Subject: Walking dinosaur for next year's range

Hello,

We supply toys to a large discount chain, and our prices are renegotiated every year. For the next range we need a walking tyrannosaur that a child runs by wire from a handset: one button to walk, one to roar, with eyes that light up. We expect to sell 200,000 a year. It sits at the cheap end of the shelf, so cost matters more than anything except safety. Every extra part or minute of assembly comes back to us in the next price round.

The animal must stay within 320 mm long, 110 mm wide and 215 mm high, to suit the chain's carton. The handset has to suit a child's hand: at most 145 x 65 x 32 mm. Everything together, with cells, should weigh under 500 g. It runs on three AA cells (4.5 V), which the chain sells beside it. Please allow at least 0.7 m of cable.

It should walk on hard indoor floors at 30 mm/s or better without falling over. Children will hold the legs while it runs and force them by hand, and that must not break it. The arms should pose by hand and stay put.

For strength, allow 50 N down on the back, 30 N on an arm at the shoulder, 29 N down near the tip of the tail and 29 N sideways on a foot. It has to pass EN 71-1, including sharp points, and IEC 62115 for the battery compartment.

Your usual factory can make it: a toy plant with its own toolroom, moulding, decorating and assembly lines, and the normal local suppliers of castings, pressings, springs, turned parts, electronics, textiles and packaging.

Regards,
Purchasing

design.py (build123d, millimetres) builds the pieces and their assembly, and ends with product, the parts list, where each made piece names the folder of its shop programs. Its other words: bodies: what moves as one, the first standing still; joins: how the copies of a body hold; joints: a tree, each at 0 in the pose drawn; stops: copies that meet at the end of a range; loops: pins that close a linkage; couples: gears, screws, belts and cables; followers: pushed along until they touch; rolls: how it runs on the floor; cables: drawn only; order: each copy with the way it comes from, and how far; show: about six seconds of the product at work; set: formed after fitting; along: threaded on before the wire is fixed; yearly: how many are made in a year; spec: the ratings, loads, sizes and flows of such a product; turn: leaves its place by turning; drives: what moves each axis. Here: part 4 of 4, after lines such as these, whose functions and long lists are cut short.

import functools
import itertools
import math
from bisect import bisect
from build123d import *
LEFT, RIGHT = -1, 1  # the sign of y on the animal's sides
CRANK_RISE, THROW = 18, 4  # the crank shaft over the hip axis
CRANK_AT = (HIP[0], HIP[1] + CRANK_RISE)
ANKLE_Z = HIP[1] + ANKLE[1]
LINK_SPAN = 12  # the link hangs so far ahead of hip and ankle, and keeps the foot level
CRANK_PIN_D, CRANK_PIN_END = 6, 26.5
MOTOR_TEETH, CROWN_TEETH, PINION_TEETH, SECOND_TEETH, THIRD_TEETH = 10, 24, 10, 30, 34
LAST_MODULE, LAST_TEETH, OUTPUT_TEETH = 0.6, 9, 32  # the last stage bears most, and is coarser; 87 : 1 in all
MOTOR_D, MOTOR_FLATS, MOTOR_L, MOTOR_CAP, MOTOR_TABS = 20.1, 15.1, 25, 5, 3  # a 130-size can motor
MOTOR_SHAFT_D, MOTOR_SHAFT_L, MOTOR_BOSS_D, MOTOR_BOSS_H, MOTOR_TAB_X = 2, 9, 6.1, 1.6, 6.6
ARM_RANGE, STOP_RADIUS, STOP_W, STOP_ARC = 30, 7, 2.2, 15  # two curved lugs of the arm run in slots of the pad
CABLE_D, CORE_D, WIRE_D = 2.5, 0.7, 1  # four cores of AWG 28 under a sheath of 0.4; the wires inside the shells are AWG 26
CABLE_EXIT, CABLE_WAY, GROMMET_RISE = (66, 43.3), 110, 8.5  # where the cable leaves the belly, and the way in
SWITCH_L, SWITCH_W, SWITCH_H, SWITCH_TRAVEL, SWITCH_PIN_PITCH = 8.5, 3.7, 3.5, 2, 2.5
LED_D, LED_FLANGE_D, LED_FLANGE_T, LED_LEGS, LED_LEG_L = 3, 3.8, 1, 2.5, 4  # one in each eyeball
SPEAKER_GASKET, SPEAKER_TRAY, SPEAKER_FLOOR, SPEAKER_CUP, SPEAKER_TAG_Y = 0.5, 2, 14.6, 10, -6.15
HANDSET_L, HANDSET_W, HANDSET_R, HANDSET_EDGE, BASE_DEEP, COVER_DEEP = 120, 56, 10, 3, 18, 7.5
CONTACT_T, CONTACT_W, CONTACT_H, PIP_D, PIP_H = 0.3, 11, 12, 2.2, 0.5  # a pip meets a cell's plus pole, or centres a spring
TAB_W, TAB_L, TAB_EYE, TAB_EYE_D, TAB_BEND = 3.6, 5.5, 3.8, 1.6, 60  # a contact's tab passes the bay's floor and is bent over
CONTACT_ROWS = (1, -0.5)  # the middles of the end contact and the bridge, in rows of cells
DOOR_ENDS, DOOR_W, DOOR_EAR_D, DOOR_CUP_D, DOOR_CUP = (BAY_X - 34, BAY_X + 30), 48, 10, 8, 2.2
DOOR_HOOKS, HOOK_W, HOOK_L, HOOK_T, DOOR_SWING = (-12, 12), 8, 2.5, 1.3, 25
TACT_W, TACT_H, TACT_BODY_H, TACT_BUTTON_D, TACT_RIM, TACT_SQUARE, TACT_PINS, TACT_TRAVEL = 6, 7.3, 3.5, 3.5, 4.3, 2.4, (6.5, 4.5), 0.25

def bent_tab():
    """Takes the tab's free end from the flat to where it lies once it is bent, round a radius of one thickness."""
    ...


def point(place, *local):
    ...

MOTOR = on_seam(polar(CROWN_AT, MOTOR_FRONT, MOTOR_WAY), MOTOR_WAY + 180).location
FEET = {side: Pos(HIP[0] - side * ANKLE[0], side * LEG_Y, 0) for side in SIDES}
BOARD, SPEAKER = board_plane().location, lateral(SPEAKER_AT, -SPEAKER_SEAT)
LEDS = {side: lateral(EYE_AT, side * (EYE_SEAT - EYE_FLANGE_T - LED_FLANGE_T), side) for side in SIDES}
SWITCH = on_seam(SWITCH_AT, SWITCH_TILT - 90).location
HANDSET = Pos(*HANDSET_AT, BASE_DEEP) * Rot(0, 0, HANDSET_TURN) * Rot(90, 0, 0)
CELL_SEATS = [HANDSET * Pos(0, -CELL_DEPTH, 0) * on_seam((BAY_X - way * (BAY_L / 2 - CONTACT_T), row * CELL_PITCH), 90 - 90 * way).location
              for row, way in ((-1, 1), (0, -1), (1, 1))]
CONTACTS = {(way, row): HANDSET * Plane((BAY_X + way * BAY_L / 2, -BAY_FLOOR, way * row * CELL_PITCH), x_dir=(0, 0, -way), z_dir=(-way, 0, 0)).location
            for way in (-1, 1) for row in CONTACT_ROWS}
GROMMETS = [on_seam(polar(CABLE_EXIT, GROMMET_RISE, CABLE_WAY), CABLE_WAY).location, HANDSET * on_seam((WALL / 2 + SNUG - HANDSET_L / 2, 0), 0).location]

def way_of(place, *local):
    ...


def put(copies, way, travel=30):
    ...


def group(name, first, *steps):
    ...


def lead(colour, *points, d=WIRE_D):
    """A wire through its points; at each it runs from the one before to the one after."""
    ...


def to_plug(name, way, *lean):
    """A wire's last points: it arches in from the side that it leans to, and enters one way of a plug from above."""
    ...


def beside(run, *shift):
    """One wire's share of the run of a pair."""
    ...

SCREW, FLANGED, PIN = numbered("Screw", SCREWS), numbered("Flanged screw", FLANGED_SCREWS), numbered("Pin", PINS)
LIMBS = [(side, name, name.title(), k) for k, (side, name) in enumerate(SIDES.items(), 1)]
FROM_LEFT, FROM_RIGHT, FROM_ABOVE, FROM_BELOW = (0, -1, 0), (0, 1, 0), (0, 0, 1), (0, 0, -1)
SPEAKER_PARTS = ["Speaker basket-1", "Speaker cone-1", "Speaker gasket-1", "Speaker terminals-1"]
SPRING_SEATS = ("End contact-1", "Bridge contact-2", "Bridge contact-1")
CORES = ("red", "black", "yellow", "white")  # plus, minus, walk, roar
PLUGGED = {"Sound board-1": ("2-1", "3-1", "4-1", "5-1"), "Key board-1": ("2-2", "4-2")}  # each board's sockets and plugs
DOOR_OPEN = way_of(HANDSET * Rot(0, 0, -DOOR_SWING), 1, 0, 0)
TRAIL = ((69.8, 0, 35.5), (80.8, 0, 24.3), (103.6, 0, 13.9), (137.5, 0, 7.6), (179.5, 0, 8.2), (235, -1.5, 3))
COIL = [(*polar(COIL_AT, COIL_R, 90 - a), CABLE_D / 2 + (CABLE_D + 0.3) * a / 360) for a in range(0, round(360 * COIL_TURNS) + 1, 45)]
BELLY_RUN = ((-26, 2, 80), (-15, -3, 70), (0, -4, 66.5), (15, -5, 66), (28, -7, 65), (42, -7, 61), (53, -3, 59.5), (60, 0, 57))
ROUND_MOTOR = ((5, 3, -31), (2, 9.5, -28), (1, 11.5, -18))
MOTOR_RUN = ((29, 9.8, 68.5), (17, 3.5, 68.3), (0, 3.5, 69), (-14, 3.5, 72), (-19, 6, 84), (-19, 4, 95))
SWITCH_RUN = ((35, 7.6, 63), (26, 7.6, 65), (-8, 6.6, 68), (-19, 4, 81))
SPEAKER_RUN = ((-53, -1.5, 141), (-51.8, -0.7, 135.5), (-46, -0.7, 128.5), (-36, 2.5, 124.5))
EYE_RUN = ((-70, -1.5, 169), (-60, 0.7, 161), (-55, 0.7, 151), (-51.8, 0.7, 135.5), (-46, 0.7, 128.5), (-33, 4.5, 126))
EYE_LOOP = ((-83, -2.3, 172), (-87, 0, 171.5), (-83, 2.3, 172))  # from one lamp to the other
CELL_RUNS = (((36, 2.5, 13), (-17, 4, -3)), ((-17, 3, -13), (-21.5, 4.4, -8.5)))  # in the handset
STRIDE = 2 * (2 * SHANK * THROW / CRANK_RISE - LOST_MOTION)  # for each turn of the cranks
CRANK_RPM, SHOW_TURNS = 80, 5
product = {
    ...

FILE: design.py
    "loops": [loop for side, name, _, _ in LIMBS for loop in (
        {"between": [f"{name} leg", "crank"], "type": "slot", "at": [CRANK_AT[0] + side * THROW, side * (CRANK_PIN_END - 2), CRANK_AT[1]],
         "axis": list(FROM_LEFT), "along": [side * THROW, 0, CRANK_RISE]},
        {"between": [f"{name} link", f"{name} foot"], "at": point(FEET[side], -LINK_SPAN, 0, ANKLE_Z), "axis": list(FROM_LEFT)})],
    "couples": [
        {"follows": "third gear", "drive": "crank", "ratio": -OUTPUT_TEETH / LAST_TEETH, "between": ["Third gear-1", "Output gear-1"]},
        {"follows": "second gear", "drive": "third gear", "ratio": -THIRD_TEETH / PINION_TEETH, "between": ["Second gear-1", "Third gear-1"]},
        {"follows": "crown gear", "drive": "second gear", "ratio": -SECOND_TEETH / PINION_TEETH, "between": ["Crown gear-1", "Second gear-1"]},
        {"follows": "rotor", "drive": "crown gear", "ratio": CROWN_TEETH / MOTOR_TEETH, "between": ["Motor pinion-1", "Crown gear-1"]}],
    "followers": [{"joint": f"{name} pawl", "between": [f"Pawl-{k}", f"Ratchet roller-{k}"], "toward": 1} for _, name, _, k in LIMBS],
    # The toe roller of the foot that pushes is held by its pawl, and only the other foot rolls; the body bobs by 0.9 at each step
    "rolls": {"along": [-1, 0, 0], "wheels": [wheel for _, name, _, k in LIMBS
                                              for wheel in ([f"{name} toe roller", f"Tyre-{k}"], [f"{name} heel roller", f"Heel roller-{k}"])]},
    # At 4.5 V the motor gives 0.7 mN m at 7000 rpm; the 87 : 1 train is 60% efficient, and the clutch caps the peak. It walks 36 mm a second.
    "drives": [{"joint": "crank", "by": ["Motor-1", "Motor shaft-1"], "rated": 0.037, "peak": 0.075, "speed": 6 * CRANK_RPM}],
    # One rail: 4.5 V from three AA cells in the handset, 0.45 A when it walks and sounds, behind a 0.75 A resettable fuse on the key board.
    # The four-core cable brings plus, minus and the two keys to the sound board; Q3, against reversed cells, and the belly switch lie in plus.
    # Motor: low-side transistor Q1, on only while the walk key is held, and a 0.3 A resettable fuse that trips at a jam (0.6 A), by the two-way plug.
    # Speaker: transistor Q2, fed by the sound chip's current output. Eye lamps: in parallel on its busy output. Both pairs share the five-way plug.
    # There is no brake and no sensor: letting go of the key stops it.
    "cables": [
        lead("black", *BELLY_RUN, *(point(GROMMETS[0], 0, 0, z) for z in (2, -2, -GROMMET_RISE - 1)), *TRAIL, *COIL,
             *(point(GROMMETS[1], 0, 0, z) for z in (-18, -10, -2, 3)), d=CABLE_D),
        *(lead(colour, BELLY_RUN[0], *to_plug("cable", k, 0, -1), d=CORE_D) for k, colour in enumerate(CORES)),
        *(lead(colour, point(GROMMETS[1], 0, 0, 3), *to_plug("keys", k, 0, 1), d=CORE_D) for k, colour in enumerate(CORES)),
        *(wire for k, colour in enumerate(CORES[:2]) for way in (1 - 2 * k,) for wire in (
            lead(colour, point(MOTOR, way * MOTOR_TAB_X, 0, -MOTOR_L - MOTOR_TABS), *(point(MOTOR, way * x, y, z) for x, y, z in ROUND_MOTOR),
                 *beside(MOTOR_RUN, 0, -0.7 * way, 0), *to_plug("motor", k, -1, way / 2)),
            lead("red", point(SWITCH, -k * SWITCH_PIN_PITCH, 0, -3), point(SWITCH, 1.5 - k * SWITCH_PIN_PITCH, 4.1 - 0.6 * way, -4),
                 *beside(SWITCH_RUN, 0, -0.6 * way, 0), *to_plug("switch", k, 0, -1)),
            lead(colour, point(SPEAKER, way, SPEAKER_TAG_Y, -SPEAKER_TRAY - 1.3), point(SPEAKER, 1 + way, SPEAKER_TAG_Y, -8),
                 *beside(SPEAKER_RUN, way, 0, way / 2), *to_plug("head", 3 + k, 1, 2)),
            lead(colour, point(LEDS[LEFT], way * LED_LEGS / 2, 0, -LED_LEG_L), *beside(EYE_RUN, way, 0, way), *to_plug("head", k, 1, 2)),
            lead(colour, point(LEDS[LEFT], way * LED_LEGS / 2, 0, -LED_LEG_L), *beside(EYE_LOOP, way, 0, 0),
                 point(LEDS[RIGHT], way * LED_LEGS / 2, 0, -LED_LEG_L)),
            lead(colour, point(CONTACTS[way, CONTACT_ROWS[0]] * bent_tab(), 0, -TAB_EYE, CONTACT_T), *(point(HANDSET, *at) for at in CELL_RUNS[k]),
                 *to_plug("cells", k, 0, -1))))],
    "order": [
        group("motor", ["Motor-1", "Motor shaft-1"], put("Motor pinion-1", way_of(MOTOR, 0, 0, 1), 10)),
        group("clutch", "Crank shaft-1", *(put(copy, FROM_RIGHT) for copy in ("Clutch spring-1", "Output gear-1", "Clutch hub-1"))),
        group("gearbox", "Gearbox left-1",
              *(put(copy, FROM_RIGHT, 35) for copy in (PIN["gearbox"], "Second gear-1", "Crown gear-1", "Third gear-1", "@clutch",
                                                       "@motor", "Gearbox right-1")),
              put(SCREW["gearbox"], FROM_RIGHT), put("Crank-1", FROM_LEFT), put("Crank-2", FROM_RIGHT)),
        group("right cheek", "Head right-1", put("Eyeball-2", FROM_LEFT), put("LED-2", FROM_LEFT)),
        group("head", "Head left-1",
              *(put(copy, FROM_RIGHT, 40) for copy in ("Eyeball-1", SPEAKER_PARTS, "LED-1", ["Lower teeth-1", "Tongue-1"], "Upper teeth-1", "@right cheek")),
              put(SCREW["head"], FROM_RIGHT, 40)),
        group("tail", "Tail left-1", put("Tail right-1", FROM_RIGHT), put(SCREW["tail"], FROM_RIGHT)),
        group("switch", ["Power switch-1", "Switch lever-1"], put("Switch knob-1", way_of(SWITCH, 0, 0, 1), 10)),
        *(step for side, name, title, k in LIMBS for step in (
            group(f"{name} flank", f"Torso {name}-1", put(f"{title} arm-1", (0, side, 0)), put(f"Shoulder spring-{k}", (0, -side, 0)),
                  put(FLANGED[f"{name} shoulder"], (0, -side, 0), 35)),
            group(f"{name} roller", f"Ratchet roller-{k}", put(f"Tyre-{k}", FROM_LEFT, 15)),
            group(f"{name} foot", f"{title} foot outer-1",
                  *(put(copy, (0, -side, 0)) for copy in (PIN[f"{name} foot"], f"@{name} roller", f"Heel roller-{k}", f"Pawl-{k}", f"{title} foot inner-1",
                                                          SCREW[f"{name} foot"]))))),
        *(group(f"contact {k}", seat, put(f"Cell spring-{k}", way_of(place, 0, 0, 1), 10)) for k, (seat, place) in enumerate(zip(SPRING_SEATS, CELL_SEATS), 1)),
        group("keys", "Key board-1", *(put([f"Key switch-{k}", f"Key plunger-{k}"], FROM_ABOVE, 10) for k in (1, 2)),
              put((f"Socket {copy}" for copy in PLUGGED["Key board-1"]), FROM_ABOVE, 10)),
        group("sound", "Sound board-1", put((f"Socket {copy}" for copy in PLUGGED["Sound board-1"]), FROM_RIGHT, 10)),
        group("handset", "Handset base-1", *(put(copy, FROM_BELOW) for copy in ("@contact 1", "@contact 2", "@contact 3", "End contact-2")),
              *(put(copy, FROM_ABOVE) for copy in ("@keys", SCREW["key board"], ["Key cap-1", "Key cap-2"], "Grommet-2",
                                                   [f"Plug {copy}" for copy in PLUGGED["Key board-1"]], "Nut-1", "Handset cover-1")),
              *(put(copy, FROM_BELOW) for copy in (SCREW["handset"], ["Cell-1", "Cell-2", "Cell-3"])),
              {"put": ["Cell door-1"], "turn": {"at": point(HANDSET, DOOR_ENDS[0], -BASE_DEEP, 0), "axis": way_of(HANDSET, 0, 0, -1), "angle": DOOR_SWING},
               "path": [[(HOOK_L + 0.5) * v for v in DOOR_OPEN], [0, 0, -30]]},
              put("Captive screw-1", FROM_BELOW)),
        {"put": ["@left flank"]},
        *(put(copy, FROM_RIGHT, 60) for copy in ("@sound", SCREW["sound board"], "@gearbox", "@switch", "Grommet-1", "@head", "@tail",
                                                 [f"Plug {copy}" for copy in PLUGGED["Sound board-1"]], "@right flank", SCREW["torso"])),
        *(step for side, name, title, k in reversed(LIMBS) for step in (
            *(put(copy, (0, side, 0), 40) for copy in (f"{title} leg inner-1", f"Hip screw-{k}", f"Level link-{k}", FLANGED[f"{name} link"],
                                                       f"@{name} foot", f"{title} leg outer-1")),
            put(SCREW[f"{name} ankle"], (0, -side, 0), 15))),
        put("@handset", FROM_ABOVE)],
    "show": [
        {"move": {"left shoulder": ARM_RANGE, "right shoulder": ARM_RANGE / 2}, "seconds": 0.8},
        {"move": {"walk key": TACT_TRAVEL}, "light": True, "seconds": 0.3},
        {"move": {"crank": 360 * SHOW_TURNS, "roll": STRIDE * SHOW_TURNS}, "seconds": 60 * SHOW_TURNS / CRANK_RPM, "steady": True},
        {"move": {"walk key": 0, "left shoulder": 0, "right shoulder": 0}, "seconds": 0.9}],
    "spec": {"grams": 364, "volts": 4.5, "loads": [  # a child leans on its back, forces an arm, and knocks tail and foot
        {"on": "Torso left-1", "newtons": 50, "way": list(FROM_BELOW), "at": [0, -3, 130]},
        {"joint": "left shoulder", "newtons": 30},
        {"on": "Tail left-1", "newtons": 29, "way": list(FROM_BELOW), "at": [150, -1, 68]},
        {"on": "Left foot outer-1", "newtons": 29, "way": list(FROM_RIGHT), "at": [0, -47, 9]}]},
}
